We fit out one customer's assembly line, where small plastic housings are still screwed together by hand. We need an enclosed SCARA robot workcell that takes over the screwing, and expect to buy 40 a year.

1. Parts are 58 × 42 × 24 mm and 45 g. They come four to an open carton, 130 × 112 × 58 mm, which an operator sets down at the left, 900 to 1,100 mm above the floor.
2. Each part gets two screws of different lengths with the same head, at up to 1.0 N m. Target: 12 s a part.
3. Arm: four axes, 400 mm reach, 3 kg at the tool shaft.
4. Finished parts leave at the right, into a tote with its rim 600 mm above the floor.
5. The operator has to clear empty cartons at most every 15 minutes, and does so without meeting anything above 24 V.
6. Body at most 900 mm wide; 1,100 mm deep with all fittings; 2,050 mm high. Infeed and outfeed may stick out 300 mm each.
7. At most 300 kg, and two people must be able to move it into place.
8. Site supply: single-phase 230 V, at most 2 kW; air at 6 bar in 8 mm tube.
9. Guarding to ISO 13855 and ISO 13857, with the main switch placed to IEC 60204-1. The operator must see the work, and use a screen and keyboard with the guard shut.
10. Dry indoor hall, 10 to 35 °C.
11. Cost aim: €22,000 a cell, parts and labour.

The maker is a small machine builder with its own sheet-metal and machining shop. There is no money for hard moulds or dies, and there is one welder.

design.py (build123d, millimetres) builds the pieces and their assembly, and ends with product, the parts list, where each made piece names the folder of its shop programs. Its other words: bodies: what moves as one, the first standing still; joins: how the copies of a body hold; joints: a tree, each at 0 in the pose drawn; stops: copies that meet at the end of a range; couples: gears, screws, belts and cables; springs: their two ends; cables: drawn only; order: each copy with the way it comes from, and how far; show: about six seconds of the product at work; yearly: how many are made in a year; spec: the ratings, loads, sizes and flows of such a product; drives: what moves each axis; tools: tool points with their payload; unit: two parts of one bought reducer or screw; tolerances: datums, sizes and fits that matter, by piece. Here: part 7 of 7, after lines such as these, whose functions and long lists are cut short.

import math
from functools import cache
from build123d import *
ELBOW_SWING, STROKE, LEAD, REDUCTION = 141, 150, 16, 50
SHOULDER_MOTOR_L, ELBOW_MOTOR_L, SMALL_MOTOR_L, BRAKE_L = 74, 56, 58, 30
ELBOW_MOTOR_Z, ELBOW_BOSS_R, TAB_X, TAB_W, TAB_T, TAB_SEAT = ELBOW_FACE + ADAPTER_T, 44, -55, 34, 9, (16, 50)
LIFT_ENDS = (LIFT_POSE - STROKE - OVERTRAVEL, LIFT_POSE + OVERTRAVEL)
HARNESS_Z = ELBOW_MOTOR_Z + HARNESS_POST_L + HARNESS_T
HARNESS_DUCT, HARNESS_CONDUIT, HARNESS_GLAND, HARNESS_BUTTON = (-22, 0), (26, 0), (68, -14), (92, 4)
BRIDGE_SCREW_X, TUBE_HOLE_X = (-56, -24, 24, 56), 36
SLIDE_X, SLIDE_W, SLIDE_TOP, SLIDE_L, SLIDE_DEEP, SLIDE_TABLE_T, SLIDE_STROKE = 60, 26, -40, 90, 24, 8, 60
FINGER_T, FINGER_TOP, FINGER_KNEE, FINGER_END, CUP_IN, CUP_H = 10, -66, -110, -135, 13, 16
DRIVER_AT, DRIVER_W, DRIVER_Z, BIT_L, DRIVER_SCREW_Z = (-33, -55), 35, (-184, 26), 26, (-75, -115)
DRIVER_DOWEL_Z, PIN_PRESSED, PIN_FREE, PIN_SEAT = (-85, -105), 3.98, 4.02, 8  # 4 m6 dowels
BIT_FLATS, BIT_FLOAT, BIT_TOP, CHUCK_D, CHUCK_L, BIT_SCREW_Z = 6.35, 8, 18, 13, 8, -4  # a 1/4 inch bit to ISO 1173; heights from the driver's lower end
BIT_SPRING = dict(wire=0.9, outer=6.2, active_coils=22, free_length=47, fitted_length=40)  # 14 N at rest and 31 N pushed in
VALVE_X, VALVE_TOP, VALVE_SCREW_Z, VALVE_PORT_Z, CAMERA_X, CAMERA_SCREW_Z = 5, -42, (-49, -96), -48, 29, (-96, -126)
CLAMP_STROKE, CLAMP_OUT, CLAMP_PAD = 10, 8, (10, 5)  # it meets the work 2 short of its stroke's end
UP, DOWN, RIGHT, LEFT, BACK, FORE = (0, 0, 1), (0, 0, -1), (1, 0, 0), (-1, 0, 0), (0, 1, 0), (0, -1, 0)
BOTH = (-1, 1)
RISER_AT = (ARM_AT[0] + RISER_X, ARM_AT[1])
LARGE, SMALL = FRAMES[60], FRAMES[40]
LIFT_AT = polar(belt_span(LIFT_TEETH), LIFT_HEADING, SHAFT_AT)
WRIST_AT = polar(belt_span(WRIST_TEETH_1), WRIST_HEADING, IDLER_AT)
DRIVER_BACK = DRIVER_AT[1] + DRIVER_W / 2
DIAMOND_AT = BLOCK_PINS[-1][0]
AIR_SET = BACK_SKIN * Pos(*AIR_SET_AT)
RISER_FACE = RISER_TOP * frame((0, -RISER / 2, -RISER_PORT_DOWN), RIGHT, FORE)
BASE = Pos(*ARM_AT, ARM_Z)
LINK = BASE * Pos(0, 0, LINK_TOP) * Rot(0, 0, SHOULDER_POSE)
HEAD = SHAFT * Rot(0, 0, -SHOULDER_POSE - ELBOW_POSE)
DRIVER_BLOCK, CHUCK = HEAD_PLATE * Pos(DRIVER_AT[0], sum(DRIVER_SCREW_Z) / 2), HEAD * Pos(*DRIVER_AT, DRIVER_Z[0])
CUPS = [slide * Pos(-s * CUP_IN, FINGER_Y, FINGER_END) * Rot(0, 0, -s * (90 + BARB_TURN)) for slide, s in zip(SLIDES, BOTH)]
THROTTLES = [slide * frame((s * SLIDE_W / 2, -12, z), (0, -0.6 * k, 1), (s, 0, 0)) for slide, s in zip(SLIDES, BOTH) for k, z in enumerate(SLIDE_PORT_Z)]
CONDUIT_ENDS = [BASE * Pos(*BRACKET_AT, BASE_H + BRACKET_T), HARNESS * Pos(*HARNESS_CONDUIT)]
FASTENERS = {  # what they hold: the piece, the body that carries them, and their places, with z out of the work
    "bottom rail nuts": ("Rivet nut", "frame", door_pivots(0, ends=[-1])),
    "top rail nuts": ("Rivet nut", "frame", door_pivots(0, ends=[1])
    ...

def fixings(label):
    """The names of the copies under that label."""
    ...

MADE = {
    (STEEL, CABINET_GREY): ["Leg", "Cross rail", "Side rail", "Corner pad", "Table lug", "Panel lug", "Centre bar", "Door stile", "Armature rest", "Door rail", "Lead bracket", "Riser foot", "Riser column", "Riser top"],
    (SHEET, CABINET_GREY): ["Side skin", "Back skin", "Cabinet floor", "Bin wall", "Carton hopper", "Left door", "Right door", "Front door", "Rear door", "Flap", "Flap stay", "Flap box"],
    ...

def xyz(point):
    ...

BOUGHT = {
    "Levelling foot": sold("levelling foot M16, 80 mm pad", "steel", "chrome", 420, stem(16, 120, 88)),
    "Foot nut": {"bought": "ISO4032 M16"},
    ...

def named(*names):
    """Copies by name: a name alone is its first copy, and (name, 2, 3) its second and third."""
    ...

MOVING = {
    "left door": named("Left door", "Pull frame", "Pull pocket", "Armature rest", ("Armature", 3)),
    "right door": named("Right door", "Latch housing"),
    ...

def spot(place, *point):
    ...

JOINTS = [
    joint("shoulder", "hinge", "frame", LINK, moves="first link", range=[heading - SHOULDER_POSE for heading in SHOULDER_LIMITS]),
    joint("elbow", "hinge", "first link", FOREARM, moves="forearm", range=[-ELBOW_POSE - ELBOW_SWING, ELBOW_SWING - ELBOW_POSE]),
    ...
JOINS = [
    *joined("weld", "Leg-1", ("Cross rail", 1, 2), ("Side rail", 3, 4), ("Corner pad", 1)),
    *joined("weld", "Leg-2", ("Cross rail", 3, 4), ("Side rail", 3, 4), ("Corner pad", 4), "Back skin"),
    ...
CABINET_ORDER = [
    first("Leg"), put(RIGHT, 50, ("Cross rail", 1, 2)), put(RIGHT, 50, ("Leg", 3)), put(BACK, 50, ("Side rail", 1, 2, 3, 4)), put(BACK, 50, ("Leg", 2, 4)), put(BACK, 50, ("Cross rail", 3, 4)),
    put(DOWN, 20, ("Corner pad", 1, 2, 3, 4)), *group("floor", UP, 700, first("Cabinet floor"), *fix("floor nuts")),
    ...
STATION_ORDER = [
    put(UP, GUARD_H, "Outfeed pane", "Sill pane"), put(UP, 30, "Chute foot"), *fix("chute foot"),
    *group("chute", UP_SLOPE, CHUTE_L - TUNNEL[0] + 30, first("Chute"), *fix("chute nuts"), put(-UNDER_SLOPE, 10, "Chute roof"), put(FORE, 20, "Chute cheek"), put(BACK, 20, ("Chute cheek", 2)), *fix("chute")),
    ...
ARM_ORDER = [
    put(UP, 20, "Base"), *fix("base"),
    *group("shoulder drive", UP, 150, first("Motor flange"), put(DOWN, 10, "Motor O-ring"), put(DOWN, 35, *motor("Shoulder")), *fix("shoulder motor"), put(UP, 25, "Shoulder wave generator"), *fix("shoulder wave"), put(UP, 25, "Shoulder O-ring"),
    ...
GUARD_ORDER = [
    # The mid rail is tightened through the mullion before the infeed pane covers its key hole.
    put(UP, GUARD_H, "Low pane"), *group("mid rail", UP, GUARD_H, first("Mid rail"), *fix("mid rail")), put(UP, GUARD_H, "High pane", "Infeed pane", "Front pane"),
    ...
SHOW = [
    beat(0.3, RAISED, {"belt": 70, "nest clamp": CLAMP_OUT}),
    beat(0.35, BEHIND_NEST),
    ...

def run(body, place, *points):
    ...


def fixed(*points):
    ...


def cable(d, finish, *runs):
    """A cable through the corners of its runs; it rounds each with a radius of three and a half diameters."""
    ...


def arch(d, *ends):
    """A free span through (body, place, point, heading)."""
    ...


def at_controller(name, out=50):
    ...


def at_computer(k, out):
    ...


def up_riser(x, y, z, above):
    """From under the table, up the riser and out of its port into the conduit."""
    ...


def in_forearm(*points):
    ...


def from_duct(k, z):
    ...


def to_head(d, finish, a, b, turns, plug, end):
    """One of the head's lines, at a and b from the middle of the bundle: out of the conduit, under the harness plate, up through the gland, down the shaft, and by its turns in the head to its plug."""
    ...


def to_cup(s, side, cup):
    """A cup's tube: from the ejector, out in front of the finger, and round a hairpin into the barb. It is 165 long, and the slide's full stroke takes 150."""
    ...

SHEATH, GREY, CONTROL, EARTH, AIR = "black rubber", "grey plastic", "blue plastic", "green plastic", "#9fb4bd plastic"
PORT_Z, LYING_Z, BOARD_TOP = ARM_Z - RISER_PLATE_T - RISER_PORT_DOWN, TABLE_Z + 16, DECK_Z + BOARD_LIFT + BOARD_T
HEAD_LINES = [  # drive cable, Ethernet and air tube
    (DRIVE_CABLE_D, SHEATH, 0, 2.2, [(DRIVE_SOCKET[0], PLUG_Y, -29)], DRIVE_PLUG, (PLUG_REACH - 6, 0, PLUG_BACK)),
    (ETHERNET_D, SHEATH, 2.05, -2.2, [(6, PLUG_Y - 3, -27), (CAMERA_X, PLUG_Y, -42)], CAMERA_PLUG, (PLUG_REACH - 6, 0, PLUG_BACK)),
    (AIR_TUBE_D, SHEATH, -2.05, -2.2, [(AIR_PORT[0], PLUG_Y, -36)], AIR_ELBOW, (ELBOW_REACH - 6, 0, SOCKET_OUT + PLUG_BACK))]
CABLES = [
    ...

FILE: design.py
    cable(6, SHEATH, from_duct(3, 178), in_forearm((26, 0, 150), (26, 0, ELBOW_MOTOR_Z + ELBOW_MOTOR_L + 21))),
    cable(6, SHEATH, from_duct(0, 185), in_forearm((20, LIFT_AT[1], 185), (LIFT_AT[0] - 20, LIFT_AT[1], 185))),
    cable(6, SHEATH, from_duct(2, 156), in_forearm((10, WRIST_AT[1], 156), (WRIST_AT[0] - 20, WRIST_AT[1], 156))),
    cable(4, SHEATH, from_duct(1, 134), in_forearm((10, 10, 134), (36, 6, 134), (96, 0, 134), (96, 6, BOARD_TOP))),
    cable(3, SHEATH, in_forearm((103, 33, BOARD_TOP), (103, 33, 160), (LIFT_AT[0] + 17, LIFT_AT[1], 160))),
    cable(3, SHEATH, in_forearm((123, 19, BOARD_TOP), (123, 19, 140), (*HARNESS_BUTTON, 170), (*HARNESS_BUTTON, HARNESS_Z - 18))),
    # the battery's lead, from encoder to encoder
    cable(3, SHEATH, in_forearm((*HARNESS_DUCT, HARNESS_Z + 16), (*HARNESS_DUCT, 145), (-8, -8, 140), (-8, -8, ELBOW_MOTOR_Z + ELBOW_MOTOR_L + LARGE["cap"]))),
    cable(3, SHEATH, in_forearm((8, -12, ELBOW_MOTOR_Z + ELBOW_MOTOR_L + LARGE["cap"]), (8, -12, 146), (16, WRIST_AT[1] + 5, 163), (WRIST_AT[0] - 20, WRIST_AT[1] + 5, 163))),
    cable(3, SHEATH, in_forearm((WRIST_AT[0], WRIST_AT[1] + 15, 160), (WRIST_AT[0], -2, 160), (38, 10, 166), (28, LIFT_AT[1] + 5, 192), (LIFT_AT[0] - 20, LIFT_AT[1] + 5, 192))),
    # the head's lines, by the conduit and the hollow shaft
    cable(HEAD_LINES[0][0], SHEATH, at_controller("driver"), up_riser(-10, 10, 600, 0)),
    cable(HEAD_LINES[1][0], SHEATH, at_computer(4, 52), fixed((32, -26, 400), (RISER_AT[0] - 10, -283, 400)), up_riser(-10, -8, 640, -10)),
    arch(30, ("frame", RISER_FACE, (-10, 0, 6), (0.45, 0.35, 0.8)), ("frame", BASE, (75, -110, 30), (0.35, 0.05, 0.95)), ("frame", CONDUIT_ENDS[0], (0, 0, -10), UP)),
    arch(36, ("frame", CONDUIT_ENDS[0], (0, 0, 18), UP), ("first link", LINK, (50, 75, 465), RIGHT), ("forearm", CONDUIT_ENDS[1], (0, 0, 18), DOWN)),
    *[length for line in HEAD_LINES for length in to_head(*line)],
    *[cable(4, SHEATH, run("shaft", HEAD, (-14, 5 - 6 * k, VALVE_PORT_Z), (-TUBE_HOLE_X, 5 - 6 * k, VALVE_PORT_Z), (-TUBE_HOLE_X, 5 - 6 * k, 10 + 8 * k), (-80 - 12 * k, 5 - 10 * k, 4 + 8 * k), (-98 - 12 * k, 5 - 14 * k, -22 - 8 * k)), run("shaft", port, (38, 0, 10), (12, 0, 10)))
      for k, port in enumerate(THROTTLES[:2])],
    *[cable(4, SHEATH, run("shaft", HEAD, (24, 5 - 6 * k, VALVE_PORT_Z), (TUBE_HOLE_X + 2, 5 - 6 * k, VALVE_PORT_Z), (TUBE_HOLE_X + 2, 5 - 6 * k, 3), (68, -12 - 6 * k, 2), (84, -14 - 6 * k, -20)), run("shaft", port, (34, 0, 10), (12, 0, 10)))
      for k, port in enumerate(THROTTLES[2:])],
    *map(to_cup, BOTH, ("left", "right"), CUPS),
    cable(3, SHEATH, run("shaft", HEAD, (DRIVER_AT[0], DRIVER_BACK, -45), (DRIVER_AT[0], -10, -45), (-14, -10, -50))),
    cable(3, SHEATH, run("shaft", HEAD, (CAMERA_X + 8, 0, -84), (CAMERA_X + 8, 0, -68), (VALVE_X + 19, 0, -68))),

    *[cable(2, SHEATH, run("shaft", HEAD, (s * SLIDE_X, -3, -33), (s * SLIDE_X, -22, -33), (VALVE_X + s * 10, -24, -44), (VALVE_X + s * 10, -17, -44))) for s in BOTH],
]

product = {
    "name": "Enclosed SCARA screw-fastening cell",
    "yearly": 40,
    "pieces": {**{name: {"folder": name.lower().replace(" ", "_"), "material": material, "finish": finish} for (material, finish), names in MADE.items() for name in names}, **BOUGHT},
    "bodies": {"frame": named("Leg"), **{body: held + [copy for label, (_, carrier, _) in FASTENERS.items() if carrier == body for copy in fixings(label)] for body, held in MOVING.items()}},
    "joins": JOINS,
    "joints": JOINTS,
    "stops": [
        {"joint": "lift", "at": LIFT_ENDS[1], "between": named("Bumper", "Spline nut")},
        {"joint": "lift", "at": LIFT_ENDS[0], "between": named(("Bumper", 2), "Screw nut")},
        *[{"joint": "bit", "at": at, "between": ["Bit-1", *fixings("bit")]} for at in (0, BIT_FLOAT)],
        *[{"joint": f"{side} slide", "at": at, "between": named(("Slide table", k), ("Slide body", k))} for k, side in ((1, "left"), (2, "right")) for at in (0, SLIDE_STROKE)],
        {"joint": "nest clamp", "at": 0, "between": named("Clamp pad", "Workpiece")},
        {"joint": "nest clamp", "at": CLAMP_OUT, "between": named("Nest cylinder rod", "Nest cylinder")},
    ],
    "springs": [{"copy": "Bit spring-1", "from": ["bit", xyz(spot(CHUCK, 0, 0, BIT_TOP))], "to": ["spindle", xyz(spot(CHUCK, 0, 0, BIT_TOP + BIT_SPRING["fitted_length"]))]}],
    "couples": [
        {"follows": "shoulder rotor", "drive": "shoulder", "ratio": -REDUCTION, "between": named("Shoulder wave generator", "Shoulder flexspline"), "unit": True},
        {"follows": "elbow rotor", "drive": "elbow", "ratio": REDUCTION, "between": named("Elbow wave generator", "Elbow flexspline"), "unit": True},
        {"follows": "screw nut", "drive": "lift", "ratio": -360 / LEAD, "between": named("Screw nut", "Shaft"), "unit": True},  # it also turns with the wrist, to keep the height
        {"follows": "lift rotor", "drive": "screw nut", "between": named("Lift pulley", "Screw pulley"), "belt": "Lift belt-1"},
        {"follows": "idler", "drive": "wrist", "between": named("Small idler pulley", "Spline pulley"), "belt": "Second wrist belt-1"},
        {"follows": "wrist rotor", "drive": "idler", "between": named("Wrist pulley", "Large idler pulley"), "belt": "First wrist belt-1"},
        {"follows": "tail roller", "drive": "belt", "between": named("Tail roller", "Drive roller"), "belt": "Conveyor belt-1"},
    ],
    "drives": [  # the reducers' own ratings limit shoulder and elbow, its belts the wrist's peak, and the tilt that the reducers' bearings bear sets the current limit of the lift
        {"joint": "shoulder", "by": named("Shoulder stator", "Shoulder rotor"), "rated": 25, "peak": 56, "speed": 600},
        {"joint": "elbow", "by": named("Elbow stator", "Elbow rotor"), "rated": 16, "peak": 34, "speed": 600},
        {"joint": "lift", "by": named("Lift stator", "Lift rotor"), "rated": 160, "peak": 240, "speed": 1000, "brake": True, "with": "wrist"},
        {"joint": "wrist", "by": named("Wrist stator", "Wrist rotor"), "rated": 2.9, "peak": 5, "speed": 2250},
        *[{"joint": f"{side} slide", "by": named(("Slide body", k), ("Slide table", k)), "rated": 42, "peak": 56, "speed": 200} for k, side in ((1, "left"), (2, "right"))],
        {"joint": "spindle", "by": named("Driver", "Driver spindle"), "rated": 0.6, "peak": 1.2, "speed": 6000},
        {"joint": "belt", "by": named("Gear motor", "Gear motor shaft"), "rated": 3, "peak": 4.5, "speed": 360},
        {"joint": "nest clamp", "by": named("Nest cylinder", "Nest cylinder rod"), "rated": 42, "peak": 56, "speed": 100},
    ],
    # The arm carries 3 kg at its shaft, of which the head takes 2.3; each cup holds 9 N, and carries 0.2 kg.
    "tools": [{"on": "Head hub-1", "at": xyz(HEAD.position), "payload_kg": 3}, *[{"on": f"Vacuum cup-{1 + k}", "at": xyz(spot(cup, 0, 0, -CUP_H)), "payload_kg": 0.2} for k, cup in enumerate(CUPS)]],
    "tolerances": {"Driver block": {"features": [{"at": xyz(Vector(DIAMOND_AT) - (0, 0, PIN_SEAT / 2)), "position": 0.05}]}},  # the diamond pin's seat
    "cables": CABLES,
    "order": CABINET_ORDER + STATION_ORDER + ARM_ORDER + GUARD_ORDER,
    "show": SHOW,
    "spec": {
        "grams": 240000,
        "volts": 230,
        "watts": 2000,
        "flows": [{"of": "air", "bar": 6, "in": xyz(spot(AIR_SET, 20, 0, 28)), "out": xyz(spot(AIR_SET, -20, 0, 28)), "bore": 5.5}],  # across the air set only: beyond it the air runs in tubes and bought valves
    },
}
